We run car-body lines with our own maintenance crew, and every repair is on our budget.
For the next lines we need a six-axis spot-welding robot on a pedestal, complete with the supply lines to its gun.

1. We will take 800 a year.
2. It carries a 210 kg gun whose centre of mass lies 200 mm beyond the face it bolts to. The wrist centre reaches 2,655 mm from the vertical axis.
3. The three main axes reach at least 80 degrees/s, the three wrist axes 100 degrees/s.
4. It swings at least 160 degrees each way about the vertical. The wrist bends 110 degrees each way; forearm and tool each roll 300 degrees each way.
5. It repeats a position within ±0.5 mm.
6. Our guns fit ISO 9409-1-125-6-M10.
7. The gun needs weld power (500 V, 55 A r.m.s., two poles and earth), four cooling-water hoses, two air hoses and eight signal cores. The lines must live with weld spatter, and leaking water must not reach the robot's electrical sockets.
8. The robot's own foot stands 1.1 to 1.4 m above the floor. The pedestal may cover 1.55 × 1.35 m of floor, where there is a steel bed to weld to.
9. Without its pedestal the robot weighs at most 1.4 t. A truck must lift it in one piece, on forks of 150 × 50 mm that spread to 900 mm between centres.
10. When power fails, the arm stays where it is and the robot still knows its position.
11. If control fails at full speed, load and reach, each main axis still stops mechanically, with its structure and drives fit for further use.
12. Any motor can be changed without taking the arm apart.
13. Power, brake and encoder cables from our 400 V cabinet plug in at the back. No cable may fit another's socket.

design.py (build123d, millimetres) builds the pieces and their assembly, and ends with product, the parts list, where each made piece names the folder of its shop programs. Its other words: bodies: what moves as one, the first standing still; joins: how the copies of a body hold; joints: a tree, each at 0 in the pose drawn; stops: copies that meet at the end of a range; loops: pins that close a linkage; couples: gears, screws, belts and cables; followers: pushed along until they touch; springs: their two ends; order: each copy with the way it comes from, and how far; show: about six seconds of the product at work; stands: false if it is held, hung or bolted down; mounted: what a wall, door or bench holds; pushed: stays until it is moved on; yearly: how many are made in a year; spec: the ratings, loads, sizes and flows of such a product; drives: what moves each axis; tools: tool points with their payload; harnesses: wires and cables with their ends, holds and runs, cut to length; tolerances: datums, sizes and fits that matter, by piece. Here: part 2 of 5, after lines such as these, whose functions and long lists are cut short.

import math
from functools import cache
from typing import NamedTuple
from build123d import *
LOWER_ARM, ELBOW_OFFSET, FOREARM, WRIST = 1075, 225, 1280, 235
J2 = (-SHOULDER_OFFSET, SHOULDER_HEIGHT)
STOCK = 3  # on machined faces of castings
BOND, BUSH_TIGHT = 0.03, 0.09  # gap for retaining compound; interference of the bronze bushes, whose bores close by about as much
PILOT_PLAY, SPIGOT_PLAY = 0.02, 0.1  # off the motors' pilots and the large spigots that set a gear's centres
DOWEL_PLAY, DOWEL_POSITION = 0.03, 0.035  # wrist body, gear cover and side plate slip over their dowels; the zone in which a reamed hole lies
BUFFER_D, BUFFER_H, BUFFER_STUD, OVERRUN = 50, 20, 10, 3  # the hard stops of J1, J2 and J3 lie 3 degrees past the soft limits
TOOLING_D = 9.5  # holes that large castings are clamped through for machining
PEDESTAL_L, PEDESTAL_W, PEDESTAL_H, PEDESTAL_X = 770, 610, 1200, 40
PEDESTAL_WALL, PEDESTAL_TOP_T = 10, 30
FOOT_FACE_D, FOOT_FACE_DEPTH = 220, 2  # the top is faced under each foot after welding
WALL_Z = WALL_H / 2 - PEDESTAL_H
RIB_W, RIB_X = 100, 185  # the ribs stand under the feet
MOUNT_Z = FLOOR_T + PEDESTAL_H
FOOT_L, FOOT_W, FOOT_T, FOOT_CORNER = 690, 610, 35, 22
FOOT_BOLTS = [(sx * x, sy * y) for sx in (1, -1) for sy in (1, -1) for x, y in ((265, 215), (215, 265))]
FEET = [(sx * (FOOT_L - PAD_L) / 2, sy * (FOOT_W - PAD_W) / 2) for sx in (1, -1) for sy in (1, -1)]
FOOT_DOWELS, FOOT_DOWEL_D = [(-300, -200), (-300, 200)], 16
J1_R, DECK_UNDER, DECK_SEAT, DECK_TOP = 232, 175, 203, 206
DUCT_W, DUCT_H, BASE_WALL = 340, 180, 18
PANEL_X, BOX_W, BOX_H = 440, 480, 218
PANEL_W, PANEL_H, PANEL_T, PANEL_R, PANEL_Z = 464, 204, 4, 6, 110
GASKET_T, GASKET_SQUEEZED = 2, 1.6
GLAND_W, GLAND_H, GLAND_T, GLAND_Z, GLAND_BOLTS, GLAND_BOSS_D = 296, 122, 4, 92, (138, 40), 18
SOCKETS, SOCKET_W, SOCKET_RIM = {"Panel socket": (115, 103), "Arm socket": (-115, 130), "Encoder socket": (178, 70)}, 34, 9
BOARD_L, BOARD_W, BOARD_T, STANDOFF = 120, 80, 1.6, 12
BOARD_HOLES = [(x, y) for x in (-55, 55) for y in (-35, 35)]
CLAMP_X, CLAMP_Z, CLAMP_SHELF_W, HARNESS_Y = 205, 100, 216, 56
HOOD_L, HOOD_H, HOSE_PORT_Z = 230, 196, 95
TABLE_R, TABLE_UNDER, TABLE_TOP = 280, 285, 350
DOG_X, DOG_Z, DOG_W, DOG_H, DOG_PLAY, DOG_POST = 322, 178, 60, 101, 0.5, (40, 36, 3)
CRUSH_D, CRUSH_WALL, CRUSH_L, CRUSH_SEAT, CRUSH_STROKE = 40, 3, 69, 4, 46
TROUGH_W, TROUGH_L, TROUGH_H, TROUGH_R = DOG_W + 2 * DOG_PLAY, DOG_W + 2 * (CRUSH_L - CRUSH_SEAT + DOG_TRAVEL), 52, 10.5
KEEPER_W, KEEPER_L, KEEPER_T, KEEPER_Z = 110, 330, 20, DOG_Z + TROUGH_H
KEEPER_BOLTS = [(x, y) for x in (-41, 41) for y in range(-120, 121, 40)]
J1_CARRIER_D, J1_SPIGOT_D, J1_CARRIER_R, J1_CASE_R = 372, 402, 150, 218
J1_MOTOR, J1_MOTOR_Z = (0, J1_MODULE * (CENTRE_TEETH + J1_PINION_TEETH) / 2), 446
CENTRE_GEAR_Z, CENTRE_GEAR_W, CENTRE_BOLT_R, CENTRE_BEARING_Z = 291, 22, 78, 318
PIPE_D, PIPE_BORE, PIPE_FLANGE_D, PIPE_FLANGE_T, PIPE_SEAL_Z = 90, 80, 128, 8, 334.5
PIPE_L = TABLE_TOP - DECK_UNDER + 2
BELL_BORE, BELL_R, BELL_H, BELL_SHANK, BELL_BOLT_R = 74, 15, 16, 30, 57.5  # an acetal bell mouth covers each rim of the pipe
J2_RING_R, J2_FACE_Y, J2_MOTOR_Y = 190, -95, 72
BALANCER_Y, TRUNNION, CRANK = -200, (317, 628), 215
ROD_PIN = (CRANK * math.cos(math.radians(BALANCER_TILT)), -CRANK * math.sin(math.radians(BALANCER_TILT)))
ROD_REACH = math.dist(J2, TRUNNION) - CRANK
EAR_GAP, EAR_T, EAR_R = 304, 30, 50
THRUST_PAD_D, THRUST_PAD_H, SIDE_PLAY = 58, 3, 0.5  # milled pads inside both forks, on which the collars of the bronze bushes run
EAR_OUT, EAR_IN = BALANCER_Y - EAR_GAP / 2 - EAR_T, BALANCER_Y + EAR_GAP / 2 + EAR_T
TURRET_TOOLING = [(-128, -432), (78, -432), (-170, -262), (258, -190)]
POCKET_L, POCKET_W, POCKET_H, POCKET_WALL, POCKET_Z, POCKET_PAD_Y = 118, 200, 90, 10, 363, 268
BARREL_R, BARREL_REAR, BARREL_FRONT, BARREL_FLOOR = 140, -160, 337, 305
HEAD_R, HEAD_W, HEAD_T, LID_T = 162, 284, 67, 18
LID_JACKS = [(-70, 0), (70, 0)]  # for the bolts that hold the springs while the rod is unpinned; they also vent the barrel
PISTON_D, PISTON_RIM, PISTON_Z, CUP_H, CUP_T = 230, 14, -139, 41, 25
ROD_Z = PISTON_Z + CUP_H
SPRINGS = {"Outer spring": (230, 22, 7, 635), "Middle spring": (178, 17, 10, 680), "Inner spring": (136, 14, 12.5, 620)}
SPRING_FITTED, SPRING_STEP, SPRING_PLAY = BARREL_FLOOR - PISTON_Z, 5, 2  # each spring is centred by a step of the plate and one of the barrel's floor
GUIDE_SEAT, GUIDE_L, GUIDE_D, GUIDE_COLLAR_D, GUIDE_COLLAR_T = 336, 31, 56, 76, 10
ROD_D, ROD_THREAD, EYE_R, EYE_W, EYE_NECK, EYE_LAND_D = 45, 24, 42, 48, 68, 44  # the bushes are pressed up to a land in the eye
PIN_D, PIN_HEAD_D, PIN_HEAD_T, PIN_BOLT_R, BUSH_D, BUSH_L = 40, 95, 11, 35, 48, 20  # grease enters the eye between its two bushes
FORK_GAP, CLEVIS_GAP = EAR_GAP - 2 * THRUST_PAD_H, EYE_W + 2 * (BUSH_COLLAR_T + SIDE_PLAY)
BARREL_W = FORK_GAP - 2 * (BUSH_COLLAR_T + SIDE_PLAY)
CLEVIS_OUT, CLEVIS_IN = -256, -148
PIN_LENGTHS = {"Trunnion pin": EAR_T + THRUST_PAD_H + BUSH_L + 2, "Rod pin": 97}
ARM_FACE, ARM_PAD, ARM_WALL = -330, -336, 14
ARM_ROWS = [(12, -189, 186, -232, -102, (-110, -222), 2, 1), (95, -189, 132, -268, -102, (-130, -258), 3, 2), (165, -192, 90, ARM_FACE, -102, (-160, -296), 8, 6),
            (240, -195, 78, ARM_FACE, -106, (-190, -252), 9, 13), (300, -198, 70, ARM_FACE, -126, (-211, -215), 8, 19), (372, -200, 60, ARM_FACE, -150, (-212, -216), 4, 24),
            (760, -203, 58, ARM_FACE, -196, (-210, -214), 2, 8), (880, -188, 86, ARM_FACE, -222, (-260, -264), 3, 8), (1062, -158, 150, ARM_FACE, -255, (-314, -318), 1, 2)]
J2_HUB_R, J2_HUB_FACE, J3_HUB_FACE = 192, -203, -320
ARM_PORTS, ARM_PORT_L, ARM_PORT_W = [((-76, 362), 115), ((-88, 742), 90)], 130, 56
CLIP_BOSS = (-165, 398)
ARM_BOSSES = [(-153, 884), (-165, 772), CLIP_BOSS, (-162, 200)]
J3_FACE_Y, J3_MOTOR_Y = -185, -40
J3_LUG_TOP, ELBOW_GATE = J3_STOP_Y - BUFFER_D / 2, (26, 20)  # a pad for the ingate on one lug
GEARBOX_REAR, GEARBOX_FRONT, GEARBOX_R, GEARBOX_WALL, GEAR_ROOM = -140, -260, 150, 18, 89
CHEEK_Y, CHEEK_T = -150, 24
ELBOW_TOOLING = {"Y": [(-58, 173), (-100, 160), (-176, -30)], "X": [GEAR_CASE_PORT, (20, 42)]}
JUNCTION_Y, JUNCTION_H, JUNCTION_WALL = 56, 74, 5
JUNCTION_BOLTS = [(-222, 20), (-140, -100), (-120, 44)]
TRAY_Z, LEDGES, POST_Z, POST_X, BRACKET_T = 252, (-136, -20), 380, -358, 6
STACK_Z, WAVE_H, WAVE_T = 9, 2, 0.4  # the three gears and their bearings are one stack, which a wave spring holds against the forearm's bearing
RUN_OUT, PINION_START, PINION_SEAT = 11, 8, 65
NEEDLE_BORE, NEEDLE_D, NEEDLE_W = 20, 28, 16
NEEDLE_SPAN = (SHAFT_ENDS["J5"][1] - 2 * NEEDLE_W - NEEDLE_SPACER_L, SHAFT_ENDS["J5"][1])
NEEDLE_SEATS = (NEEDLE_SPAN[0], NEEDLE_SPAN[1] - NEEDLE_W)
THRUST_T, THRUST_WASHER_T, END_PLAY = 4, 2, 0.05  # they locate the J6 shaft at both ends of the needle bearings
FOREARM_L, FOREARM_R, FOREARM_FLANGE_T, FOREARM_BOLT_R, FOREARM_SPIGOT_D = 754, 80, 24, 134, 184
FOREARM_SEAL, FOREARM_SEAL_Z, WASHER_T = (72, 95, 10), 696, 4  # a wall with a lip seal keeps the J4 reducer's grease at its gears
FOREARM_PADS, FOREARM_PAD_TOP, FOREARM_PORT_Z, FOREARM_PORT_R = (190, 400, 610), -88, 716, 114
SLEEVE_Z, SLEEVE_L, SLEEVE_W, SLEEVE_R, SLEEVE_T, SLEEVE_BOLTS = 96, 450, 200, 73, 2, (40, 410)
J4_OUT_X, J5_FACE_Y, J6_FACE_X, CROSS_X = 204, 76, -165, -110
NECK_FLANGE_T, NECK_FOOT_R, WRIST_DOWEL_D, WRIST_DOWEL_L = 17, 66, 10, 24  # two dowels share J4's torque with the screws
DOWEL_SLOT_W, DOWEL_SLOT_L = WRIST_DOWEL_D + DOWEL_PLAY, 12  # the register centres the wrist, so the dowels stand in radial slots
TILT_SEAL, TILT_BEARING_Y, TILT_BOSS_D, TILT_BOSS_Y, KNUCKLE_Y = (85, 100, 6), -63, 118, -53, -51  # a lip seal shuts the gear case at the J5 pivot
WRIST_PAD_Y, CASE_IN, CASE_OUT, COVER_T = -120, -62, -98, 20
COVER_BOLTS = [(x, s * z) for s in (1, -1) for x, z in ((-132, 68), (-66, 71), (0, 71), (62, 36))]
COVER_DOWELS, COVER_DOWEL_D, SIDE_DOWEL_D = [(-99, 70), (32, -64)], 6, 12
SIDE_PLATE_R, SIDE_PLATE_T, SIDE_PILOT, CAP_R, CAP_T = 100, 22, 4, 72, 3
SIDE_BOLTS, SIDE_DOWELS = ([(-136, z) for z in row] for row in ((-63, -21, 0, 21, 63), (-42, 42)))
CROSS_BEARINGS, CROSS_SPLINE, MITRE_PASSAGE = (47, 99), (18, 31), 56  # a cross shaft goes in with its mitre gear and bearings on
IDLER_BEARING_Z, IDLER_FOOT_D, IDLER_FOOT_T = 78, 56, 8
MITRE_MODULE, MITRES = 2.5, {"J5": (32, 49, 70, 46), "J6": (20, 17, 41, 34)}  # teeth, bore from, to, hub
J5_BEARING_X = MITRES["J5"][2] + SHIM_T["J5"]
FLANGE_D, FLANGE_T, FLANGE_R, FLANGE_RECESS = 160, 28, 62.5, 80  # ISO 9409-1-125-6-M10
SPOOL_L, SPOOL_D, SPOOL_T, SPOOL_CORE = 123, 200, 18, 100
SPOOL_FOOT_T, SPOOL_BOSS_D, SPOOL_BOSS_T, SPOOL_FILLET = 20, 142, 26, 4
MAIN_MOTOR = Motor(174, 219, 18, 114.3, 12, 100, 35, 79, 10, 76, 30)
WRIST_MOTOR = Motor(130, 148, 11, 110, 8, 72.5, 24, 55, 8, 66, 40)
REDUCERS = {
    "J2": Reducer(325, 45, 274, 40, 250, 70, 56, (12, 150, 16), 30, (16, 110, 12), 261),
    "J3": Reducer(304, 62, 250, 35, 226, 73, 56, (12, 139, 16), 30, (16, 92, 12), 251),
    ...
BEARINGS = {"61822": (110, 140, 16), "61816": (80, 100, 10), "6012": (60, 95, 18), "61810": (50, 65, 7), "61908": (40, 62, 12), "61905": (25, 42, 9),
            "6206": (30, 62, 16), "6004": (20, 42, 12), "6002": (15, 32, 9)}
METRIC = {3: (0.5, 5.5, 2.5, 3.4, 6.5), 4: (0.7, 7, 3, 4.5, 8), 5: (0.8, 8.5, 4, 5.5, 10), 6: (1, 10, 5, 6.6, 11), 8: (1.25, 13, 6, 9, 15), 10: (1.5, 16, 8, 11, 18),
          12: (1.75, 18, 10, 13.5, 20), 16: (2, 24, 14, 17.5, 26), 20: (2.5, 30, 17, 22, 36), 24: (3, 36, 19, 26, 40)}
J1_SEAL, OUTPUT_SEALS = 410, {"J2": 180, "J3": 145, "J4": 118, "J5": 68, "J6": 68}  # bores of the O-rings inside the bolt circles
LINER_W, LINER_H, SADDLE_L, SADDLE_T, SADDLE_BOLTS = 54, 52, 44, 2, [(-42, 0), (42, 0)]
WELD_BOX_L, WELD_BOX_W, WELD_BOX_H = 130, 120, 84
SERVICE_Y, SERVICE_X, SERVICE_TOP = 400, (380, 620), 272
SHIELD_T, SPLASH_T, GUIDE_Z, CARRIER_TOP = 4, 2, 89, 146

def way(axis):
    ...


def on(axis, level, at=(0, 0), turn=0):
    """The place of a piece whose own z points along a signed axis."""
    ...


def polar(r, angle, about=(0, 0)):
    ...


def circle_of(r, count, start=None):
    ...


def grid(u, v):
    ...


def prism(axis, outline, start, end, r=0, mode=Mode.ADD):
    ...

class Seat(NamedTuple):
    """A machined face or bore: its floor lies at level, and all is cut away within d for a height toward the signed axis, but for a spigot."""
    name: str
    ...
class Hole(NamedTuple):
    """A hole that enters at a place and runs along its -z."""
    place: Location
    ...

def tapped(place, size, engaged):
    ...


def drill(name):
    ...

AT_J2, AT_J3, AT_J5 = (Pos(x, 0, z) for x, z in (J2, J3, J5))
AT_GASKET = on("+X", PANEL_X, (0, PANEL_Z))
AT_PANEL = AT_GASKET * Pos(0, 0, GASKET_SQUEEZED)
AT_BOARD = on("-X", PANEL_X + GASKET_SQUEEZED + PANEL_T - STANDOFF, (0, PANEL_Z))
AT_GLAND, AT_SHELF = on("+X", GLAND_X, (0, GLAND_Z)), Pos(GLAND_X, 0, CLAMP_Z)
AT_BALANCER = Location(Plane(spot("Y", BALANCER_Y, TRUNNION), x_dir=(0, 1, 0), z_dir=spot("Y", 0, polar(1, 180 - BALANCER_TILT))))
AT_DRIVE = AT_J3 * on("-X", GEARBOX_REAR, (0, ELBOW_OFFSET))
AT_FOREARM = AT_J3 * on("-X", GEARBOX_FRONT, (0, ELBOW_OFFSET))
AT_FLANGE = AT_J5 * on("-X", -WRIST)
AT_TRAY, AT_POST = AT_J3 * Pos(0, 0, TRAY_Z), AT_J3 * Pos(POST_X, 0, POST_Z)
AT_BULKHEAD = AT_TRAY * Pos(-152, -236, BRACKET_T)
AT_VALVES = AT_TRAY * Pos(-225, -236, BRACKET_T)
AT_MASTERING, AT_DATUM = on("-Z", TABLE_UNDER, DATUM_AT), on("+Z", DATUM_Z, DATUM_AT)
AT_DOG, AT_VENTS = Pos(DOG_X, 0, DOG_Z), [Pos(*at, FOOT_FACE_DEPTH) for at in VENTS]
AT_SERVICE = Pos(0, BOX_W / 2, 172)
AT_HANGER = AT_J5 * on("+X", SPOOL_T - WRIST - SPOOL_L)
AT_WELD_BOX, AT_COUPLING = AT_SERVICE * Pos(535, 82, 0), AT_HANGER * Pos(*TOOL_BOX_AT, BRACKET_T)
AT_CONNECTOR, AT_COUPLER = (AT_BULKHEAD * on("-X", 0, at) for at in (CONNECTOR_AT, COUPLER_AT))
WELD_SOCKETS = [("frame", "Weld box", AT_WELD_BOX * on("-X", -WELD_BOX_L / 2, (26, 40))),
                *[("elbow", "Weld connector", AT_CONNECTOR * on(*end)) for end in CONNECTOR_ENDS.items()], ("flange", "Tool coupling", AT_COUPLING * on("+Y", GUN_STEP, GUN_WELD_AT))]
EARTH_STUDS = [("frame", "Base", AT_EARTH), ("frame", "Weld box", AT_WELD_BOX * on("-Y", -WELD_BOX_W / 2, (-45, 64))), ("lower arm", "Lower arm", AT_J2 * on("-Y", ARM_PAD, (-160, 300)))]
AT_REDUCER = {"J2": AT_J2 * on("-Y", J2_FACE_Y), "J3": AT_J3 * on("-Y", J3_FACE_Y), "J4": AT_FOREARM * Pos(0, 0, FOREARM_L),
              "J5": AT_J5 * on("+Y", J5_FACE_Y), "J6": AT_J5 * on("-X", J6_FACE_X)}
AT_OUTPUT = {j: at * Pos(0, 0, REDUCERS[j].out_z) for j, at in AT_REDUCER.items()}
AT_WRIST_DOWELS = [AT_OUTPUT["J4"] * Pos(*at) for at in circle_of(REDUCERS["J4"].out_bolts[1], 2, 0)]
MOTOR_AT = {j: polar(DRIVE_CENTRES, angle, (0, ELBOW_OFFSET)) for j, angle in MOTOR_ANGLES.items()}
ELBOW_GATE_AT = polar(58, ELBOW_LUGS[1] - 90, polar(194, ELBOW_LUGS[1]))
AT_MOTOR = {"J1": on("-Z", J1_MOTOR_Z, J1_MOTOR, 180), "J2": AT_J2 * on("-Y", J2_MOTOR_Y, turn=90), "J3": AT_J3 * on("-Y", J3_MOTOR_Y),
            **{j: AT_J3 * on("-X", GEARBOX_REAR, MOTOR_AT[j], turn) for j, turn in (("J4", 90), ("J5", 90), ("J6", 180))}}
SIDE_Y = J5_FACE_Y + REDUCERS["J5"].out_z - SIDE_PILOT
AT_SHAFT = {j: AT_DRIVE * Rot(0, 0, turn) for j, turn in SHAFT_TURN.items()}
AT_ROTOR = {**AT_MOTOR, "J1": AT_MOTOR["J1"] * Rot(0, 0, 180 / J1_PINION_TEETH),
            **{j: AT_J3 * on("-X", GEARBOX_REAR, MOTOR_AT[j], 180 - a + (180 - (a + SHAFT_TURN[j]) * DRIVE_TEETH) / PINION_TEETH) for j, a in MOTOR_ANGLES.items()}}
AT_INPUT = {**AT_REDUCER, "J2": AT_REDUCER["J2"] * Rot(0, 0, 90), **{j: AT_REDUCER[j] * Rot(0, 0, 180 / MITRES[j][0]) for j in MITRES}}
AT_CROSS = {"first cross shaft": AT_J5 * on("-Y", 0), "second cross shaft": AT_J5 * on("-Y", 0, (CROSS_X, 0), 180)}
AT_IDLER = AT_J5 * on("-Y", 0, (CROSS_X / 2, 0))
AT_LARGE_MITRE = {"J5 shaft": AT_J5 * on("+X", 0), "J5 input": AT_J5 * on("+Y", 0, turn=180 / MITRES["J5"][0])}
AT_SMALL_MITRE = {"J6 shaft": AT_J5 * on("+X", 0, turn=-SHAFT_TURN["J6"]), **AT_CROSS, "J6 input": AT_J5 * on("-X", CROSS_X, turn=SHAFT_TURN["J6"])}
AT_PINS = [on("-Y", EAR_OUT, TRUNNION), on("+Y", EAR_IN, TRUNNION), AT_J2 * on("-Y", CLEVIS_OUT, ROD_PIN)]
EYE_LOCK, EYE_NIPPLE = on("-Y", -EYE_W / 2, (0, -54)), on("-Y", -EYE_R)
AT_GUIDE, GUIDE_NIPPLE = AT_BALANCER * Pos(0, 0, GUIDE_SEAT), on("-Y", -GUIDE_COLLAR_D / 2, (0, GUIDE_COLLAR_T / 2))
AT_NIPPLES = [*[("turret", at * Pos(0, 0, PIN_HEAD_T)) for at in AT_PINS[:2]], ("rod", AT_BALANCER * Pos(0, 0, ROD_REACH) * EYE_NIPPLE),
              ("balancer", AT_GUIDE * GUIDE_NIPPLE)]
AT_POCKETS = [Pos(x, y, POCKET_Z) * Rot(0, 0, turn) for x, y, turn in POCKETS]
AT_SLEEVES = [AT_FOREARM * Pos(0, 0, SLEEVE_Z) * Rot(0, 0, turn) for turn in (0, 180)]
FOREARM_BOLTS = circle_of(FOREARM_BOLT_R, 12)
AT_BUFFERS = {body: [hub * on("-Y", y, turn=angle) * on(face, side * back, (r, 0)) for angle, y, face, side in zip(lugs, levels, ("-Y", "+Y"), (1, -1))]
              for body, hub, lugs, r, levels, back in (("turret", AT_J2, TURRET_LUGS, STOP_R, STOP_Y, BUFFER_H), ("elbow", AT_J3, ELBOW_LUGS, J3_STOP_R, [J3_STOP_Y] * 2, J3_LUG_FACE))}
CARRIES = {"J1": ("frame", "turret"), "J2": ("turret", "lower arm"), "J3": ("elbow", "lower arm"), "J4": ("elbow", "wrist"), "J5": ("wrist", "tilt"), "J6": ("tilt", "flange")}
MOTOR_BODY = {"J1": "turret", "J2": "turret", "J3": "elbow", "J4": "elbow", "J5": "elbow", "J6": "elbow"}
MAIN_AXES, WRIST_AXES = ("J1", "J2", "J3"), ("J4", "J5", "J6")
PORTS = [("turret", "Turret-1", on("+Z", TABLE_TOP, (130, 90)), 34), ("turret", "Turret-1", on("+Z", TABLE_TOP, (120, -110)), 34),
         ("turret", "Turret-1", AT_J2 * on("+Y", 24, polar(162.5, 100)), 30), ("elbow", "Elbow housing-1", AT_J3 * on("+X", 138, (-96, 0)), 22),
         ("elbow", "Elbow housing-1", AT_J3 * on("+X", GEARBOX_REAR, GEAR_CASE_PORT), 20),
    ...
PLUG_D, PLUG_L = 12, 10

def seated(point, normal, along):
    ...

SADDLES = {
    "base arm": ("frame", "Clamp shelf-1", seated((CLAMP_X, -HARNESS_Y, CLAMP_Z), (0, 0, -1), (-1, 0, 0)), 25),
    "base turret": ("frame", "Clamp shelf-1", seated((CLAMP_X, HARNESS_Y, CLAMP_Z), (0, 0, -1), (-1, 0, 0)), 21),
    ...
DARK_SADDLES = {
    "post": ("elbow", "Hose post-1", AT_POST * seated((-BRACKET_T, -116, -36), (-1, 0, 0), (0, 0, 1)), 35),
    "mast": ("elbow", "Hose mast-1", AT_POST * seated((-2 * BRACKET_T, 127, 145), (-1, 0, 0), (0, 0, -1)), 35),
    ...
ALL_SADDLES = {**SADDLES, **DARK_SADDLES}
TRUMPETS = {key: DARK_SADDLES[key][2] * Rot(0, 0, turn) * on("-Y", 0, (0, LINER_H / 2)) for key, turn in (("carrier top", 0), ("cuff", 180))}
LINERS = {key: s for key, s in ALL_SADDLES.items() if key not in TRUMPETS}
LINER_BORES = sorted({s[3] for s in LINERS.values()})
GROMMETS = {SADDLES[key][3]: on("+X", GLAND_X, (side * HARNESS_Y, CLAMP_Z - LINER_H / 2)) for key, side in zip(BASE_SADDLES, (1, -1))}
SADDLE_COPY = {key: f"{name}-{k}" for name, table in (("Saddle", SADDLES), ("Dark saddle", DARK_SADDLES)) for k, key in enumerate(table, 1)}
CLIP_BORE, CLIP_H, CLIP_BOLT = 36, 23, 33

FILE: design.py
CLIPS = {
    "base": ("frame", "Base-1", seated((270, DUCT_W / 2, HOSE_PORT_Z + 10), (0, 1, 0), (-1, 0, 0))),
    "ring": ("turret", "Turret-1", seated((-255, 76, 800), (0, 1, 0), (1, 0, 0))),
    "arm low": ("lower arm", "Lower arm-1", AT_J2 * seated((CLIP_BOSS[0] + CLIP_BOLT, ARM_PAD, CLIP_BOSS[1]), (0, -1, 0), (0, 0, -1))),
    "arm high": ("lower arm", "Lower arm-1", AT_J2 * seated((33, ARM_PAD, 762), (0, -1, 0), (-1, 0, -4))),
}
CLIP_KINDS = {"Hose clip": ("base", "ring"), "Arm clip": ("arm low", "arm high")}
CLIP_COPY = {key: f"{name}-{k}" for name, keys in CLIP_KINDS.items() for k, key in enumerate(keys, 1)}

# Bearings: the outer ring's body and seat, the inner ring's body and seat, place
BEARING_SEATS = {
    "61822": [("turret", "Turret-1", "J1 input", "Centre gear-1", Pos(0, 0, CENTRE_BEARING_Z))],
    "61905": [("elbow", "Elbow housing-1", "J6 shaft", "J6 gear-1", AT_DRIVE * Pos(0, 0, STACK_Z)), ("J5 shaft", "J5 gear-1", "J6 shaft", "J6 gear-1", AT_DRIVE * Pos(0, 0, 41))],
    "61810": [("J4 shaft", "J4 gear-1", "J5 shaft", "J5 gear-1", AT_DRIVE * Pos(0, 0, 63))],
    "6012": [("elbow", "Forearm-1", "J4 shaft", "J4 shaft-1", AT_FOREARM)],
    "61908": [("wrist", "Wrist body-1", "J5 shaft", "J5 shaft-1", AT_J5 * on("+X", J5_BEARING_X))],
    "61816": [("tilt", "Tilt housing-1", "wrist", "Wrist body-1", AT_J5 * on("-Y", TILT_BEARING_Y))],
    "6206": [(body, seat, shaft, f"Cross shaft-{k}", AT_CROSS[shaft] * Pos(0, 0, CROSS_BEARINGS[0]))
             for k, (shaft, body, seat) in enumerate(zip(AT_CROSS, ("wrist", "tilt"), ("Wrist body-1", "Tilt housing-1")), 1)],
    "6004": [("tilt", "Gear cover-1", shaft, f"Cross shaft-{k}", at * Pos(0, 0, CROSS_BEARINGS[1])) for k, (shaft, at) in enumerate(AT_CROSS.items(), 1)],
    "6002": [("idler", "Idler-1", "tilt", "Idler pin-1", AT_IDLER * Pos(0, 0, IDLER_BEARING_Z + k * BEARINGS["6002"][2])) for k in (0, 1)],
}
# The forearm's flange and the gear cover are sealed with liquid gasket.
# O-rings on fixed faces, in the grooves of the motors and reducers: bore, then body and place.
O_RINGS = {
    122: [(MOTOR_BODY[j], AT_MOTOR[j] * Pos(0, 0, -0.9)) for j in MAIN_AXES],
    115: [("elbow", AT_MOTOR[j] * Pos(0, 0, -0.9)) for j in WRIST_AXES],
    PIPE_D - 1: [("frame", Pos(0, 0, DECK_SEAT + 10))],
    J1_SEAL: [("turret", Pos(0, 0, TABLE_UNDER - 0.9))],
    **{bore: [(CARRIES[j][1], AT_OUTPUT[j] * Pos(0, 0, -0.9)) for j in REDUCERS if OUTPUT_SEALS[j] == bore] for bore in OUTPUT_SEALS.values()},
    **{size.spigot - 5: [(CARRIES[j][0], AT_REDUCER[j] * Pos(0, 0, -6))] for j, size in REDUCERS.items()},
}

# Every piece's copies: the body that carries each, and its place
LAYOUT = {
    "Floor plate": [("frame", Pos(PEDESTAL_X, 0, -MOUNT_Z))],
    "Pedestal side": [("frame", on(axis, s * (PEDESTAL_W / 2 - PEDESTAL_WALL), (PEDESTAL_X, WALL_Z), 90 + 90 * s)) for axis, s in (("+Y", 1), ("-Y", -1))],
    "Pedestal end": [("frame", on(axis, PEDESTAL_X + s * (PEDESTAL_L / 2 - PEDESTAL_WALL), (0, WALL_Z), 90 - 90 * s)) for axis, s in (("+X", 1), ("-X", -1))],
    "Pedestal rib": [("frame", on("+X", x - PEDESTAL_WALL / 2, (y, WALL_Z))) for x, y in grid(RIB_X, (PEDESTAL_W - RIB_W) / 2 - PEDESTAL_WALL)],
    "Pedestal top": [("frame", Pos())],
    "Vent plug": [("frame", at) for at in AT_VENTS],
    "Foot dowel": [("frame", Pos(*at, -20)) for at in FOOT_DOWELS],
    "Base": [("frame", Pos())],
    "Datum pin": [("frame", AT_DATUM)],
    "Stop keeper": [("frame", AT_DOG * Pos(0, 0, TROUGH_H))],
    "Stop dog": [("stop dog", AT_DOG)],
    "Crush tube": [("stop dog", AT_DOG * on(axis, s * (DOG_W / 2 - CRUSH_SEAT), (0, TROUGH_H / 2))) for axis, s in (("-Y", -1), ("+Y", 1))],
    "Gland gasket": [("frame", AT_GLAND * on("-Z", 0))],
    "Gland plate": [("frame", AT_GLAND)],
    "Clamp shelf": [("frame", AT_SHELF)],
    **{f"Grommet {bore}": [("frame", at)] for bore, at in GROMMETS.items()},
    "Panel gasket": [("frame", AT_GASKET)],
    "Connector panel": [("frame", AT_PANEL)],
    **{name: [("frame", AT_PANEL * Pos(y, 0, PANEL_T))] for name, (y, _) in SOCKETS.items()},
    "Battery box": [("frame", AT_PANEL * Pos(0, 0, PANEL_T))],
    "Standoff": [("frame", AT_BOARD * Pos(x, y, -STANDOFF)) for x, y in BOARD_HOLES],
    "Encoder board": [("frame", AT_BOARD)],
    "Earth stud": [(body, at) for body, _, at in EARTH_STUDS],
    "Service bracket": [("frame", AT_SERVICE)],
    "Service cover": [("frame", Pos(0, SERVICE_Y, SERVICE_TOP))],
    "Supply manifold": [("frame", AT_SERVICE * Pos(562, 90, -BRACKET_T))],
    "Weld box": [("frame", AT_WELD_BOX)],
    "Cable pipe": [("frame", Pos(0, 0, DECK_UNDER))],
    "Lower bell mouth": [("frame", on("-Z", DECK_UNDER - PIPE_FLANGE_T))],
    "Upper bell mouth": [("frame", Pos(0, 0, DECK_UNDER + PIPE_L))],
    "J1 reducer carrier": [("frame", Pos(0, 0, DECK_SEAT))],
    "J1 reducer case": [("turret", Pos(0, 0, DECK_SEAT))],
    "J1 reducer input": [("J1 input", Pos(0, 0, DECK_SEAT))],
    "Centre gear": [("J1 input", Pos(0, 0, CENTRE_GEAR_Z))],
    "Pipe seal": [("turret", Pos(0, 0, PIPE_SEAL_Z))],
    "J1 pinion": [("J1 rotor", AT_ROTOR["J1"])],
    "Turret": [("turret", Pos())],
    "Mastering pin": [("turret", AT_MASTERING)],
    "Fork pocket": [("turret", at) for at in AT_POCKETS],
    "Buffer": [(body, at) for body, places in AT_BUFFERS.items() for at in places],
    **{f"{name} {part}": [(MOTOR_BODY[j], AT_MOTOR[j]) for j in axes] for name, axes in (("Main motor", MAIN_AXES), ("Wrist motor", WRIST_AXES))
       for part in ("stator", "brake", "encoder")},
    "Main motor rotor": [(f"{j} rotor", AT_ROTOR[j]) for j in MAIN_AXES],
    "Wrist motor rotor": [(f"{j} rotor", AT_ROTOR[j]) for j in WRIST_AXES],
    "Wrist motor ball cage": [(body, AT_MOTOR[j]) for j, body in zip(WRIST_AXES, ("elbow", "J5 rotor with J4", "J6 rotor with J4"))],
    "Wrist motor bearing ring": [(body, AT_MOTOR[j]) for j, body in zip(WRIST_AXES, ("J4 rotor", "J5 rotor", "J6 rotor with J5"))],
    **{f"{j} reducer {part}": [(body, at)] for j, at in AT_REDUCER.items() for part, body in zip(("case", "carrier"), CARRIES[j])},
    **{f"{j} reducer input": [(body, AT_INPUT[j])] for j, body in zip(REDUCERS, ("J2 rotor", "J3 rotor", "J4 shaft", "J5 input", "J6 input"))},
    "Lower arm": [("lower arm", AT_J2)],
    "Balancer barrel": [("balancer", AT_BALANCER)],
    "Balancer lid": [("balancer", AT_BALANCER * on("-Z", BARREL_REAR))],
    "Rod guide": [("balancer", AT_GUIDE)],
    **{name: [("balancer", AT_BALANCER * Pos(0, 0, PISTON_Z + k * SPRING_STEP))] for k, name in enumerate(SPRINGS)},
    "Pivot bush": [("balancer", AT_BALANCER * on(axis, s * (BARREL_W / 2 - BUSH_L))) for axis, s in (("+X", 1), ("-X", -1))]
    + [("rod", AT_BALANCER * on(axis, s * (EYE_W / 2 - BUSH_L), (0, ROD_REACH))) for axis, s in (("+X", 1), ("-X", -1))],
    "Balancer rod": [("rod", AT_BALANCER * Pos(0, 0, ROD_Z))],
    "Spring plate": [("rod", AT_BALANCER * Pos(0, 0, PISTON_Z))],
    "Rod nut": [("rod", AT_BALANCER * on("-Z", ROD_Z - CUP_T))],
    "Rod eye": [("rod", AT_BALANCER * Pos(0, 0, ROD_REACH))],
    "Eye set screw": [("rod", AT_BALANCER * Pos(0, 0, ROD_REACH) * EYE_LOCK)],
    "Grease nipple": AT_NIPPLES,
    "Trunnion pin": [("turret", at) for at in AT_PINS[:2]],
    "Rod pin": [("lower arm", AT_PINS[2])],
    "Elbow housing": [("elbow", AT_J3)],
    "Junction cover": [("elbow", AT_J3 * Pos(0, JUNCTION_Y, 0))],
    "User socket": [("elbow", AT_J3 * on("+Y", JUNCTION_Y + JUNCTION_H, (-178, -22)))],
    **{f"{j} pinion": [(f"{j} rotor", AT_ROTOR[j])] for j in WRIST_AXES},
    **{f"{j} {part}": [(f"{j} shaft", AT_SHAFT[j])] for j in WRIST_AXES for part in ("gear", "shaft")},
    "Wave spring": [("elbow", AT_DRIVE * Pos(0, 0, STACK_Z - WAVE_H))],
    "Needle ring": [("J5 shaft", AT_DRIVE * Pos(0, 0, z)) for z in NEEDLE_SEATS],
    "Needle cage": [("J6 shaft with J5", AT_DRIVE * Pos(0, 0, z)) for z in NEEDLE_SEATS],
    "Needle spacer": [("J5 shaft", AT_DRIVE * Pos(0, 0, NEEDLE_SEATS[0] + NEEDLE_W))],
    "Thrust washer": [("J6 shaft", AT_DRIVE * Pos(0, 0, NEEDLE_SPAN[0] - THRUST_WASHER_T))],
    "Thrust bearing": [("J6 shaft", AT_DRIVE * Pos(0, 0, NEEDLE_SPAN[1] + END_PLAY))],
    "Forearm": [("elbow", AT_FOREARM)],
    "Forearm washer": [("elbow", AT_FOREARM * Pos(*at, FOREARM_FLANGE_T)) for at in FOREARM_BOLTS],
    "Forearm seal": [("elbow", AT_FOREARM * Pos(0, 0, FOREARM_SEAL_Z + FOREARM_SEAL[2]) * on("-Z", 0))],
    "Forearm sleeve": [("elbow", at) for at in AT_SLEEVES],
    "Wrist body": [("wrist", AT_J5)],
    "Seal race": [("wrist", AT_J5 * on("-Y", KNUCKLE_Y))],
    "Wrist dowel": [("wrist", at * Pos(0, 0, -WRIST_DOWEL_L / 2)) for at in AT_WRIST_DOWELS],
    "Large mitre gear": list(AT_LARGE_MITRE.items()),
    "Small mitre gear": list(AT_SMALL_MITRE.items()),
    "Large end washer": [("J5 input", AT_LARGE_MITRE["J5 input"] * on("-Z", MITRES["J5"][1]))],
    "Small end washer": [(body, at * on("-Z", MITRES["J6"][1])) for body, at in AT_SMALL_MITRE.items()],
    "Circlip 38": [("J5 shaft", AT_LARGE_MITRE["J5 shaft"] * on("-Z", MITRES["J5"][1]))],
    "Large shim": [(body, at * Pos(0, 0, MITRES["J5"][2])) for body, at in AT_LARGE_MITRE.items()],
    "Small shim": [("J6 input", AT_SMALL_MITRE["J6 input"] * Pos(0, 0, MITRES["J6"][2]))],
    "Setting ring": [(body, at * Pos(0, 0, MITRES["J6"][2])) for body, at in AT_CROSS.items()],
    "Cross shaft": list(AT_CROSS.items()),
    "Idler": [("idler", AT_IDLER)],
    "Idler pin": [("tilt", AT_IDLER)],
    "Circlip 15": [("tilt", AT_IDLER * on("-Z", IDLER_BEARING_Z))],
    "Tilt housing": [("tilt", AT_J5)],
    "Tilt seal": [("tilt", AT_J5 * on("+Y", CASE_IN))],
    "Cover dowel": [("tilt", AT_J5 * on("-Y", CASE_OUT + 9, at)) for at in COVER_DOWELS],
    "Gear cover": [("tilt", AT_J5 * on("-Y", CASE_OUT))],
    "Side plate": [("tilt", AT_OUTPUT["J5"])],
    "Side dowel": [("tilt", AT_OUTPUT["J5"] * Pos(*at, -SIDE_PILOT - 15)) for at in SIDE_DOWELS],
    "Side cap": [("tilt", AT_OUTPUT["J5"] * Pos(0, 0, SIDE_PLATE_T))],
    "Tool flange": [("flange", AT_OUTPUT["J6"])],
    "Flange dowel": [("flange", AT_FLANGE * Pos(FLANGE_R, 0, -10))],
    "Hose spool": [("flange", AT_FLANGE)],
    "Hanger": [("flange", AT_HANGER)],
    "Tool coupling": [("flange", AT_COUPLING)],
    "Service tray": [("elbow", AT_TRAY)],
    "Splash wall": [("elbow", AT_TRAY * Pos(0, 0, BRACKET_T))],
    "Bulkhead": [("elbow", AT_BULKHEAD)],
    "Valve block": [("elbow", AT_VALVES)],
    "Weld connector": [("elbow", AT_CONNECTOR)],
    "Weld plug": [(body, at) for body, _, at in WELD_SOCKETS],
    "Signal coupler": [("elbow", AT_COUPLER)],
    "Hose post": [("elbow", AT_POST)],
    "Hose mast": [("elbow", AT_POST * on("+X", -2 * BRACKET_T, (127, 0)))],
    "Hose fence": [("elbow", AT_POST * Pos(100, 8, BRACKET_T))],
    "Hose carrier": [("wrist", AT_J5)],
    "Wrist guide": [("tilt", AT_J5 * Pos(0, CASE_OUT - COVER_T, 0))],
    "Wrist shield": [("tilt", AT_J5 * on("-Y", CASE_OUT - COVER_T))],
    "Saddle": [(s[0], s[2]) for s in SADDLES.values()],
    "Dark saddle": [(s[0], s[2]) for s in DARK_SADDLES.values()],
    **{f"Liner {bore}": [(s[0], s[2]) for s in LINERS.values() if s[3] == bore] for bore in LINER_BORES},
    "Trumpet half": [(DARK_SADDLES[key][0], at * Rot(0, 0, turn)) for key, at in TRUMPETS.items() for turn in (0, 180)],
    "Trumpet liner": [(DARK_SADDLES[key][0], at) for key, at in TRUMPETS.items()],
    **{name: [CLIPS[key][::2] for key in keys] for name, keys in CLIP_KINDS.items()},
    "Grease plug": [(p[0], p[2]) for p in PORTS],
    **{f"Bearing {size} {ring}": [(s[k], s[4]) for s in seats] for size, seats in BEARING_SEATS.items() for ring, k in (("outer", 0), ("inner", 2))},
    **{f"O-ring {bore}": copies for bore, copies in O_RINGS.items()},
}
COPIES = {f"{name}-{k}": copy for name, copies in LAYOUT.items() for k, copy in enumerate(copies, 1)}


# ================================================================ screwed joints
class Screws(NamedTuple):
    """ISO 4762 class 12.9 screws, set with thread locker. face: where their thread starts, z toward the heads, which bear grip above it, sunk by sink."""
    size: int
    length: int
    face: Location
    points: list
    grip: float
    through: tuple
    into: str
    sink: float = 0


def ring_of(bolts):
    return circle_of(*bolts[1:])


def case_screws(j, length, housing):
    size = REDUCERS[j]
    return Screws(size.case_bolts[0], length, AT_REDUCER[j], ring_of(size.case_bolts), size.case_grip, (f"{j} reducer case-1",), housing, size.case_l - size.case_grip)


def output_screws(j, length, grip, link, sink):
    bolts = REDUCERS[j].out_bolts
    return Screws(bolts[0], length, AT_OUTPUT[j], ring_of(bolts), grip, (link,), f"{j} reducer carrier-1", sink)


def motor_screws(j, motor, length, stator, housing):
    return Screws(motor.bolt, length, AT_MOTOR[j] * on("-Z", 0), circle_of(motor.bolt_r, 4), motor.flange, (stator,), housing)


AXIAL = [(0, 0)]
SCREWS = {
    "base": Screws(20, 65, Pos(), FOOT_BOLTS, FOOT_T - 2, ("Base-1",), "Pedestal top-1", 2),
    "stop": Screws(10, 35, COPIES["Stop keeper-1"][1], KEEPER_BOLTS, 10, ("Stop keeper-1",), "Base-1", KEEPER_T - 10),
    "gland": Screws(6, 16, AT_GLAND, grid(*GLAND_BOLTS), GLAND_T, ("Gland plate-1",), "Base-1"),
    "shelf": Screws(6, 12, AT_GLAND, [(y, CLAMP_Z - GLAND_Z + 27) for y in (-92, 0, 92)], GLAND_T, ("Gland plate-1",), "Clamp shelf-1"),
    "panel": Screws(6, 16, AT_GASKET, grid(220, 70) + grid(80, 91), PANEL_T + GASKET_SQUEEZED, ("Connector panel-1", "Panel gasket-1"), "Base-1"),
    **{name: Screws(4, 8, COPIES[f"{name}-1"][1], grid(16, pitch / 2), 4, (f"{name}-1",), "Connector panel-1") for name, (_, pitch) in SOCKETS.items()},
    "battery": Screws(4, 8, AT_PANEL * Pos(0, 0, PANEL_T), grid(38, 72), 4, ("Battery box-1",), "Connector panel-1"),
    **{f"board {k}": Screws(3, 8, AT_BOARD, [at], BOARD_T, ("Encoder board-1",), f"Standoff-{k}") for k, at in enumerate(BOARD_HOLES, 1)},
    "service bracket": Screws(8, 16, on("+Y", BOX_W / 2, (404, 100)), grid(12, 30), BRACKET_T, ("Service bracket-1",), "Base-1"),
    "service cover": Screws(5, 8, on("+Y", SERVICE_Y - 2, (500, 204)), [(-90, 0), (90, 0)], 2, ("Service cover-1",), "Service bracket-1"),
    "manifold": Screws(6, 16, COPIES["Supply manifold-1"][1], [(0, -35), (0, 35)], BRACKET_T, ("Service bracket-1",), "Supply manifold-1"),
    "weld box": Screws(6, 16, COPIES["Weld box-1"][1], grid(WELD_BOX_L / 2 + 8, WELD_BOX_W / 2 - 8), 10, ("Weld box-1",), "Service bracket-1"),
    "pipe": Screws(6, 20, on("-Z", DECK_UNDER), circle_of(56, 4), PIPE_FLANGE_T, ("Cable pipe-1",), "Base-1"),
    "bell mouth": Screws(4, 10, COPIES["Lower bell mouth-1"][1], circle_of(BELL_BOLT_R, 4, 0), 4, ("Lower bell mouth-1",), "Cable pipe-1", BELL_H - 4),
    "J1 output": Screws(16, 50, on("-Z", DECK_SEAT), circle_of(J1_CARRIER_R, 12), DECK_SEAT - DECK_UNDER, ("Base-1",), "J1 reducer carrier-1", STOCK),
    "J1 case": Screws(12, 50, on("-Z", TABLE_UNDER), circle_of(J1_CASE_R, 16), 30, ("J1 reducer case-1",), "Turret-1", 48),
    "centre gear": Screws(8, 20, Pos(0, 0, CENTRE_GEAR_Z), circle_of(CENTRE_BOLT_R, 6), 12, ("Centre gear-1",), "J1 reducer input-1", CENTRE_GEAR_W - 12),
    "J1 pinion": Screws(8, 70, AT_ROTOR["J1"] * Pos(0, 0, MAIN_MOTOR.shaft_l), AXIAL, 54, ("J1 pinion-1",), "Main motor rotor-1", 23),
    **{f"{j} motor": motor_screws(j, MAIN_MOTOR, 35, f"Main motor stator-{k}", housing) for k, (j, housing) in enumerate(zip(MAIN_AXES, ("Turret-1", "Turret-1", "Elbow housing-1")), 1)},
    **{f"{j} motor": motor_screws(j, WRIST_MOTOR, 20, f"Wrist motor stator-{k}", "Elbow housing-1") for k, j in enumerate(WRIST_AXES, 1)},

    **{f"{j} pinion": Screws(8, 25, AT_ROTOR[j] * Pos(0, 0, WRIST_MOTOR.shaft_l), AXIAL, PINION_SEAT - WRIST_MOTOR.shaft_l, (f"{j} pinion-1",), f"Wrist motor rotor-{k}")
       for k, j in enumerate(WRIST_AXES, 1)},
    **{f"pocket {k}": Screws(12, 35, at * on("+Y", 0), grid(35, 14), POCKET_WALL, (f"Fork pocket-{k}",), "Turret-1") for k, at in enumerate(AT_POCKETS, 1)},
    "J2 case": case_screws("J2", 50, "Turret-1"),
    "J2 output": output_screws("J2", 50, 26, "Lower arm-1", 13),
    "J3 case": case_screws("J3", 50, "Elbow housing-1"),
    "J3 output": output_screws("J3", 70, 46, "Lower arm-1", 17),
    "J4 case": case_screws("J4", 50, "Forearm-1"),
    "J4 output": output_screws("J4", 35, NECK_FLANGE_T, "Wrist body-1", 0),
    "J5 case": case_screws("J5", 30, "Wrist body-1"),
    "J5 output": output_screws("J5", 25, 11, "Side plate-1", SIDE_PLATE_T - 11),
    "J6 case": case_screws("J6", 30, "Tilt housing-1"),
    "J6 output": output_screws("J6", 30, 18, "Tool flange-1", FLANGE_T - 18),
    "lid": Screws(8, 20, COPIES["Balancer lid-1"][1], circle_of(130, 8), 8, ("Balancer lid-1",), "Balancer barrel-1", LID_T - 8),
    **{f"pin {k}": Screws(6, 16, at, circle_of(PIN_BOLT_R, 3), 5, (pin,), host, PIN_HEAD_T - 5)
       for k, (at, pin, host) in enumerate(zip(AT_PINS, ("Trunnion pin-1", "Trunnion pin-2", "Rod pin-1"), ("Turret-1", "Turret-1", "Lower arm-1")), 1)},
    "forearm": Screws(10, 45, AT_FOREARM, FOREARM_BOLTS, FOREARM_FLANGE_T + WASHER_T, ("Forearm-1",), "Elbow housing-1"),
    **{f"sleeve {k}": Screws(6, 12, at * on("+X", SLEEVE_W / 2 - SLEEVE_T), [(0, z) for z in SLEEVE_BOLTS], SLEEVE_T, (f"Forearm sleeve-{k}",), "Forearm-1")
       for k, at in enumerate(AT_SLEEVES, 1)},
    "junction": Screws(6, 70, AT_J3 * on("+Y", JUNCTION_Y), [(x, -z) for x, z in JUNCTION_BOLTS], 61, ("Junction cover-1",), "Elbow housing-1", JUNCTION_H - 61),
    "user socket": Screws(4, 8, COPIES["User socket-1"][1], [(0, -44), (0, 44)], 3, ("User socket-1",), "Junction cover-1"),
    "large mitre": Screws(8, 16, AT_LARGE_MITRE["J5 input"] * on("-Z", MITRES["J5"][1] + 1), AXIAL, 4, ("Large end washer-1",), "J5 reducer input-1"),
    **{f"small mitre {k}": Screws(6, 12, at * on("-Z", MITRES["J6"][1] + 1), AXIAL, 3, (f"Small end washer-{k}",), shaft)
       for k, (at, shaft) in enumerate(zip(AT_SMALL_MITRE.values(), ("J6 shaft-1", "Cross shaft-1", "Cross shaft-2", "J6 reducer input-1")), 1)},
    "idler": Screws(6, 12, AT_IDLER * Pos(0, 0, IDLER_FOOT_T - CASE_OUT), circle_of(21, 6), 5, ("Gear cover-1",), "Idler pin-1", COVER_T - IDLER_FOOT_T - 5),
    "gear cover": Screws(6, 25, COPIES["Gear cover-1"][1], COVER_BOLTS, 13, ("Gear cover-1",), "Tilt housing-1", COVER_T - 13),
    "side plate": Screws(10, 35, AT_OUTPUT["J5"] * Pos(0, 0, -SIDE_PILOT), SIDE_BOLTS, 13, ("Side plate-1",), "Tilt housing-1", SIDE_PLATE_T + SIDE_PILOT - 13),
    "side cap": Screws(4, 10, COPIES["Side cap-1"][1], circle_of(65, 3, 0), CAP_T, ("Side cap-1",), "Side plate-1"),
    "spool": Screws(10, 35, AT_FLANGE, circle_of(FLANGE_R, 6), SPOOL_FOOT_T, ("Hose spool-1",), "Tool flange-1"),
    "hanger": Screws(8, 16, AT_HANGER, [polar(86, a) for a in (-85, -60, -35)], BRACKET_T, ("Hanger-1",), "Hose spool-1"),
    "coupling": Screws(6, 16, AT_COUPLING * on("-Z", -BRACKET_T), [(-46, -3), (46, -3)], 10, ("Tool coupling-1",), "Hanger-1"),
    "tray": Screws(8, 20, AT_TRAY, [(x, y) for x in LEDGES for y in (-147, -172)], BRACKET_T + SPLASH_T, ("Splash wall-1", "Service tray-1"), "Elbow housing-1"),
    "bulkhead": Screws(6, 12, AT_BULKHEAD, [(34, 8), (34, 36)], BRACKET_T, ("Bulkhead-1",), "Service tray-1"),
    "valves": Screws(6, 12, AT_VALVES, grid(40, 46), 6, ("Valve block-1",), "Service tray-1"),
    "weld connector": Screws(4, 10, AT_CONNECTOR, grid(22, 22), 4, ("Weld connector-1",), "Bulkhead-1"),
    "signal coupler": Screws(4, 10, AT_COUPLER, [(0, -17), (0, 17)], 4, ("Signal coupler-1",), "Bulkhead-1"),
    "post": Screws(8, 25, AT_POST, [(135, -8), (135, 24)], 2 * BRACKET_T, ("Hose fence-1", "Hose post-1"), "Elbow housing-1"),
    "mast": Screws(6, 12, AT_POST * on("-X", -BRACKET_T, (127, -45)), grid(13, 18), BRACKET_T, ("Hose mast-1",), "Hose post-1"),
    "carrier": Screws(8, 20, AT_J5 * on("-Y", WRIST_PAD_Y, (196, 0)), [(0, z) for z in (-30, 0, 30)], BRACKET_T, ("Hose carrier-1",), "Wrist body-1"),
    **{name: Screws(6, 16, COPIES["Wrist shield-1"][1], [(-100, z), (-40, z)], t, (f"Wrist {name}-1",), "Gear cover-1")
       for name, z, t in (("guide", -54, BRACKET_T), ("shield", 54, SHIELD_T))},
    **{f"saddle {key}": Screws(6, 8 if host.startswith(("Service", "Hose", "Hanger", "Clamp")) else 12, at, SADDLE_BOLTS, SADDLE_T, (SADDLE_COPY[key],), host)
       for key, (_, host, at, _) in ALL_SADDLES.items() if key != "cuff"},
    "saddle cuff": Screws(6, 16, DARK_SADDLES["cuff"][2] * Pos(0, 0, -SHIELD_T), SADDLE_BOLTS, SADDLE_T + SHIELD_T, (SADDLE_COPY["cuff"], "Wrist shield-1"), "Gear cover-1"),
    **{f"clip {key}": Screws(6, 12, at, [(CLIP_BOLT, 0)], 3, (CLIP_COPY[key],), host) for key, (_, host, at) in CLIPS.items()},
}
SCREW_COPIES = {}
for joint, screws in SCREWS.items():
    kind = f"Screw M{screws.size}x{screws.length}"
    for point in screws.points:
        LAYOUT.setdefault(kind, []).append((COPIES[screws.into][0], screws.face * Pos(*point, screws.grip)))
        COPIES[f"{kind}-{len(LAYOUT[kind])}"] = LAYOUT[kind][-1]
        SCREW_COPIES.setdefault(joint, []).append(f"{kind}-{len(LAYOUT[kind])}")

# Holes that take no screw of the list above, in each piece's own frame
OTHER_HOLES = {
    "Pedestal top": [*[tapped(at, PLUG_D, PEDESTAL_TOP_T) for at in AT_VENTS], *[Hole(Pos(*at), FOOT_DOWEL_D, PEDESTAL_TOP_T + 1, ream=True) for at in FOOT_DOWELS]],
    "Base": [tapped(AT_DATUM, 8, 12), *[Hole(Pos(*at, FOOT_T), FOOT_DOWEL_D, FOOT_T + 5, ream=True) for at in FOOT_DOWELS]],
    "Lower bell mouth": [Hole(Pos(*at, BELL_H), METRIC[6][4], BELL_H + 1) for at in SCREWS["pipe"].points],
    "Turret": [tapped(AT_MASTERING, 8, 12), *[tapped(at, BUFFER_STUD, 15) for at in AT_BUFFERS["turret"]], *[Hole(on("-Z", 294, at), TOOLING_D, 24) for at in TURRET_TOOLING]],
    "Lower arm": [*[tapped(on("-Y", ARM_PAD, at), 12, 22) for at in ARM_BOSSES if at != CLIP_BOSS],
                  *[Hole(on("+Y", row[4] + 8, at), TOOLING_D, 28) for row, (at, _) in zip(ARM_ROWS[5:], ARM_PORTS)]],
    "Elbow housing": [Hole(on(axis, level, ELBOW_TOOLING[axis[1]][k]), TOOLING_D, 28) for axis, level, k in (
        *(("-Y", CHEEK_Y, k) for k in range(3)), ("+Y", JUNCTION_Y, 2), ("-X", -236, 1))]
    + [tapped(AT_J3.inverse() * at, BUFFER_STUD, 15) for at in AT_BUFFERS["elbow"]],
    "Forearm": [tapped(on("-Y", FOREARM_PAD_TOP, (x, z)), 8, 12) for z in FOREARM_PADS for x in (-25, 25)],
    "Balancer barrel": [tapped(on("-Y", -HEAD_R - 4, (0, BARREL_FRONT - HEAD_T / 2)), 12, 20)],  # for a lifting eye
    "Rod guide": [Hole(GUIDE_NIPPLE, 5, 18, 6, 8)],
    "Balancer lid": [tapped(Pos(*at, LID_T), 10, LID_T + 5) for at in LID_JACKS],
    "Rod eye": [Hole(on("-Z", -EYE_NECK), 21, 60, ROD_THREAD, 55), tapped(EYE_LOCK, 8, 14), Hole(EYE_NIPPLE, 5, 22, 6, 8)],
    "Trunnion pin": [Hole(Pos(0, 0, PIN_HEAD_T), 5, PIN_HEAD_T + PIN_LENGTHS["Trunnion pin"] + 1, 6, 8)],
    "J4 reducer carrier": [Hole(AT_REDUCER["J4"].inverse() * at, WRIST_DOWEL_D, WRIST_DOWEL_L / 2) for at in AT_WRIST_DOWELS],
    "Tilt housing": [*[Hole(on("-Y", CASE_OUT, at), COVER_DOWEL_D, 11, ream=True) for at in COVER_DOWELS], *[Hole(on("+Y", SIDE_Y, at), SIDE_DOWEL_D, 17, ream=True) for at in SIDE_DOWELS]],
    "Side plate": [Hole(on("-Z", -SIDE_PILOT, at), SIDE_DOWEL_D + DOWEL_PLAY, 15, ream=True) for at in SIDE_DOWELS],
    "Gear cover": [Hole(Pos(*at) * on("-Z", 0), COVER_DOWEL_D + DOWEL_PLAY, 10, ream=True) for at in COVER_DOWELS],
    "Tool flange": [Hole(Pos(FLANGE_R, 0, FLANGE_T), 10, 12, ream=True)],
    # The gun's face is ISO 9409-1-125-6-M10 again, with its 10 H7 pin hole on top. That hole and five plain ones let a key through to the spool's own screws.
    "Hose spool": [Hole(on("-Z", 0, (FLANGE_R, 0)), 10, SPOOL_FOOT_T + 2, ream=True), *[tapped(Pos(*p, SPOOL_L), 10, SPOOL_BOSS_T) for p in circle_of(FLANGE_R, 6, 0)],
                   *[Hole(Pos(*p, SPOOL_L), 11 if k else 10, SPOOL_BOSS_T + 2, ream=not k) for k, p in enumerate(circle_of(FLANGE_R, 6, -90))]],
}
# Mastering: at the zero of J2 to J6, the two pins of a gauge enter a reamed hole on each side of the joint
DATUM_HOLES = {
    "Turret": [on("-X", J2[0] - J2_RING_R - 1, (-80, J2[1]))], "Lower arm": [on("-X", -J2_HUB_R - 4, (-115, 0)), on("+X", 163, (-272, LOWER_ARM))],
    "Elbow housing": [on("+X", 166, (-168, 0))], "Forearm": [on("-Y", -114, (0, 742))], "Wrist body": [on("+Z", 98, (199, 0)), on("+Z", 104, (0, 66))],
    "Side plate": [on("-Y", -SIDE_PLATE_R, (0, 8))], "Tilt housing": [on("+Z", 96, (-156, 0))], "Tool flange": [on("-Y", -FLANGE_D / 2 - 1, (0, 6))],
}


@cache
def holes_of(name):
    """All holes of a piece, in its own frame."""
    copy, holes = f"{name}-1", []
    home = COPIES[copy][1].inverse()
    for s in SCREWS.values():
        for at in (home * s.face * Pos(*point) for point in s.points if copy in (*s.through, s.into)):
            if copy == s.into:
                holes.append(tapped(at, s.size, s.length - s.grip))
                continue
            if s.sink and copy == s.through[0]:
                holes.append(Hole(at * Pos(0, 0, s.grip + s.sink), METRIC[s.size][4], s.sink, flat=True))
            holes.append(Hole(at * Pos(0, 0, s.grip + s.sink), METRIC[s.size][3], s.grip + s.sink + 1))
    holes += [tapped(home * at, PLUG_D, depth + 1)._replace(tap_depth=depth + 4.5 if depth < 3 * PLUG_D else 2 * PLUG_L) for _, casting, at, depth in PORTS if casting == copy]
    holes += [tapped(home * at, 6, 10) for _, host, at in EARTH_STUDS if host == name]
    holes += [Hole(at, 6, 9, ream=True) for at in DATUM_HOLES.get(name, [])]
    return holes + OTHER_HOLES.get(name, [])


def threads_of(name):
    return [{"male": False, "d": h.tap, "pitch": METRIC[h.tap][0], "from": list(h.place.position), "to": list((h.place * Pos(0, 0, -h.tap_depth)).position)}
            for h in holes_of(name) if h.tap]


# ================================================================ machined seats of the castings
def register(name, axis, level, face_d, bore, depth, at=(0, 0), square=False):
    """A face, and in it a bore with a lead-in."""
    sign = way(axis).dot(Vector(1, 1, 1))
    return [Seat(f"{name} face", axis, level, face_d, STOCK + 1, at, square=square), Seat(f"{name} bore", axis, level - sign * depth, bore, depth + 1, at, mouth=depth)]


def reducer_register(j, axis, level, face_d, at=(0, 0)):
    return register(f"{j} reducer", axis, level, face_d, REDUCERS[j].spigot, REDUCERS[j].spigot_l + 1, at)


def thrust_faces(gap, at):
    return [Seat("thrust face", axis, BALANCER_Y - s * gap / 2, THRUST_PAD_D + 5, STOCK + 1, at) for axis, s in (("+Y", 1), ("-Y", -1))]


def cross_shaft_seats(at, height, mouth=0):
    return [Seat("cross shaft bearing bore", "-Y", -CROSS_BEARINGS[0], BEARINGS["6206"][1] + BOND, height, at, mouth),
            Seat("mitre gear bore", "-Y", 5 - CROSS_BEARINGS[0], MITRE_PASSAGE, 6, at)]


SEATS = {
    "Pedestal top": [Seat("foot face", "+Z", 0, FOOT_FACE_D, FOOT_FACE_DEPTH + 1, at) for at in FEET],
    "Base": [Seat("foot", "-Z", 0, 1020, STOCK + 1), *register("cable pipe", "-Z", DECK_UNDER, PIPE_FLANGE_D + 4, PIPE_D, 34),
             Seat("J1 carrier seat", "+Z", DECK_SEAT, J1_CARRIER_D, STOCK + 1, mouth=STOCK), Seat("stop face", "+Z", KEEPER_Z, DUCT_W + 60, STOCK + 1, (DOG_X, 0)),
             Seat("stop trough", "+Z", DOG_Z, 0, TROUGH_H + 1, (DOG_X, 0), oblong=(TROUGH_W, TROUGH_L, TROUGH_R)), Seat("panel face", "+X", PANEL_X, BOX_W + 100, STOCK + 1, (0, PANEL_Z))],
    "Stop dog": [Seat("shoulder", "+Z", TROUGH_H - DOG_PLAY, 2 * DOG_W, DOG_H, oblong=DOG_POST),
                 *[Seat("tube bore", axis, s * (DOG_W / 2 - CRUSH_SEAT), CRUSH_D + 0.2, CRUSH_SEAT + 1, (0, TROUGH_H / 2), CRUSH_SEAT) for axis, s in (("+Y", 1), ("-Y", -1))]],
    "Turret": [*register("J1 reducer", "-Z", TABLE_UNDER, 2 * TABLE_R + 4, J1_SPIGOT_D, 9), *register("centre bearing", "-Z", CENTRE_BEARING_Z, 192, 140 + BOND, 16),
               Seat("pipe seal bore", "-Z", PIPE_SEAL_Z + 12, 110, 13),
               *register("J1 motor", "+Z", J1_MOTOR_Z, 192, MAIN_MOTOR.pilot, 6, J1_MOTOR, True),
               *reducer_register("J2", "-Y", J2_FACE_Y, 2 * J2_RING_R + 4, J2), *register("J2 motor", "+Y", J2_MOTOR_Y, 264, MAIN_MOTOR.pilot, 6, J2),
               *register("outer trunnion", "-Y", EAR_OUT, 104, PIN_D, EAR_T + THRUST_PAD_H + STOCK + 1, TRUNNION),
               *register("inner trunnion", "+Y", EAR_IN, 104, PIN_D, EAR_T + THRUST_PAD_H + STOCK + 1, TRUNNION), *thrust_faces(FORK_GAP, TRUNNION)],
    "Lower arm": [Seat("J2 carrier seat", "+Y", J2_FACE_Y - REDUCERS["J2"].out_z, REDUCERS["J2"].out, 7, mouth=6),
                  Seat("J3 carrier seat", "+Y", J3_FACE_Y - REDUCERS["J3"].out_z, REDUCERS["J3"].out, 7, (0, LOWER_ARM), mouth=6),
                  *register("rod pin", "-Y", CLEVIS_OUT, 104, PIN_D, PIN_LENGTHS["Rod pin"] + 1, ROD_PIN), *thrust_faces(CLEVIS_GAP, ROD_PIN)],
    "Balancer barrel": [*register("lid", "-Z", BARREL_REAR, 2 * BARREL_R + 4, 242, 6), *register("rod guide", "+Z", GUIDE_SEAT, 96, GUIDE_D, GUIDE_L + 1),
                        *register("inner trunnion", "+X", BARREL_W / 2, 90, BUSH_D, BUSH_L), *register("outer trunnion", "-X", -BARREL_W / 2, 90, BUSH_D, BUSH_L)],
    "Rod eye": [*[Seat("side face", axis, s * EYE_W / 2, 160, STOCK + 1) for axis, s in (("+X", 1), ("-X", -1))], Seat("land bore", "+X", -EYE_W / 2 - 1, EYE_LAND_D, EYE_W + 2),
                *[Seat("bush bore", axis, s * (EYE_W / 2 - BUSH_L), BUSH_D, BUSH_L + 1, mouth=BUSH_L) for axis, s in (("+X", 1), ("-X", -1))]],
    "Elbow housing": [*reducer_register("J3", "-Y", J3_FACE_Y, 334), Seat("gate face", "-Y", J3_LUG_TOP, 70, STOCK + 1, ELBOW_GATE_AT),
                      *register("J3 motor", "+Y", J3_MOTOR_Y, 192, MAIN_MOTOR.pilot, 6, square=True),
                      *register("forearm", "-X", GEARBOX_FRONT, 2 * GEARBOX_R + 4, FOREARM_SPIGOT_D, 7, (0, ELBOW_OFFSET)),
                      Seat("J6 shaft bearing bore", "-X", GEARBOX_REAR - STACK_Z + WAVE_H, 42 + BOND, 12, (0, ELBOW_OFFSET)),
                      *[seat for j, at in MOTOR_AT.items() for seat in register(f"{j} motor", "+X", GEARBOX_REAR, 136, WRIST_MOTOR.pilot, 6, at, True)]],
    "Forearm": [Seat("spigot face", "-Z", -5, 2 * GEARBOX_R + 4, STOCK + 1), Seat("elbow face and spigot", "-Z", 0, 2 * GEARBOX_R + 4, 6, spigot=FOREARM_SPIGOT_D - SPIGOT_PLAY),
                Seat("J4 shaft bearing bore", "-Z", 18, 95 + BOND, 24, mouth=23), *reducer_register("J4", "+Z", FOREARM_L, 230),
                Seat("seal bore", "+Z", FOREARM_SEAL_Z, FOREARM_SEAL[1], FOREARM_SEAL[2] + 1, mouth=FOREARM_SEAL[2]),
                Seat("bolt face", "+Z", FOREARM_FLANGE_T, 2 * GEARBOX_R + 4, 3, spigot=240)],
    "Wrist body": [Seat("J4 carrier seat", "+X", J4_OUT_X, REDUCERS["J4"].out, 5, mouth=4), Seat("J5 shaft bearing bore", "+X", J5_BEARING_X, 62 + BOND, 20),
                   *reducer_register("J5", "+Y", J5_FACE_Y, 210), Seat("journal face", "-Y", TILT_BEARING_Y - 10, 96, STOCK + 1), *cross_shaft_seats((0, 0), 27, 26),
                   Seat("tilt bearing journal", "-Y", KNUCKLE_Y, TILT_BOSS_D + 10, 23, spigot=80 - BOND),
                   Seat("bolt face", "-X", J4_OUT_X - NECK_FLANGE_T, 260, STOCK + 1, spigot=2 * NECK_FOOT_R),
                   *[Seat("dowel slot", "+X", J4_OUT_X - NECK_FLANGE_T - 1, 0, NECK_FLANGE_T + 1, at, oblong=(DOWEL_SLOT_L, DOWEL_SLOT_W))
                     for at in circle_of(REDUCERS["J4"].out_bolts[1], 2, 0)]],
    "Tilt housing": [*reducer_register("J6", "-X", J6_FACE_X, 196), Seat("cover face", "-Y", CASE_OUT, 304, STOCK + 1, (-42, 0)),
                     Seat("tilt bearing bore", "-Y", CASE_IN, 100 + BOND, 13, mouth=12), Seat("seal bore", "-Y", CASE_IN + TILT_SEAL[2], TILT_SEAL[1], TILT_SEAL[2] + 1),
                     *cross_shaft_seats((CROSS_X, 0), 28),
                     Seat("side plate face", "+Y", SIDE_Y, 190, STOCK + 1, (-140, 0))],
    "Gear cover": [Seat("joint face", "-Z", 0, 304, STOCK + 1, (-42, 0)), Seat("idler pin bore", "-Z", IDLER_FOOT_T, IDLER_FOOT_D, IDLER_FOOT_T + 1, (CROSS_X / 2, 0), mouth=IDLER_FOOT_T),
                   *[Seat("floating bearing bore", "-Z", 14, 42 + BOND, 15, (x, 0), mouth=14) for x in (0, CROSS_X)]],
    "Side plate": [Seat("joint face", "-Z", -SIDE_PILOT, 300, STOCK + 1, (-36, 0)), Seat("J5 carrier seat", "-Z", 0, REDUCERS["J5"].out, SIDE_PILOT + 1, mouth=SIDE_PILOT),
                   Seat("cap face", "+Z", SIDE_PLATE_T, 170, STOCK + 1)],
    "Junction cover": [Seat("joint face", "-Y", 0, 270, STOCK + 1, (-186, -28))],
}


# ================================================================ pedestal
def plate(name, outline, thickness, r=0):
    with BuildPart() as piece:
        prism("Z", outline, 0, thickness, r)
        drill(name)
    return piece.part
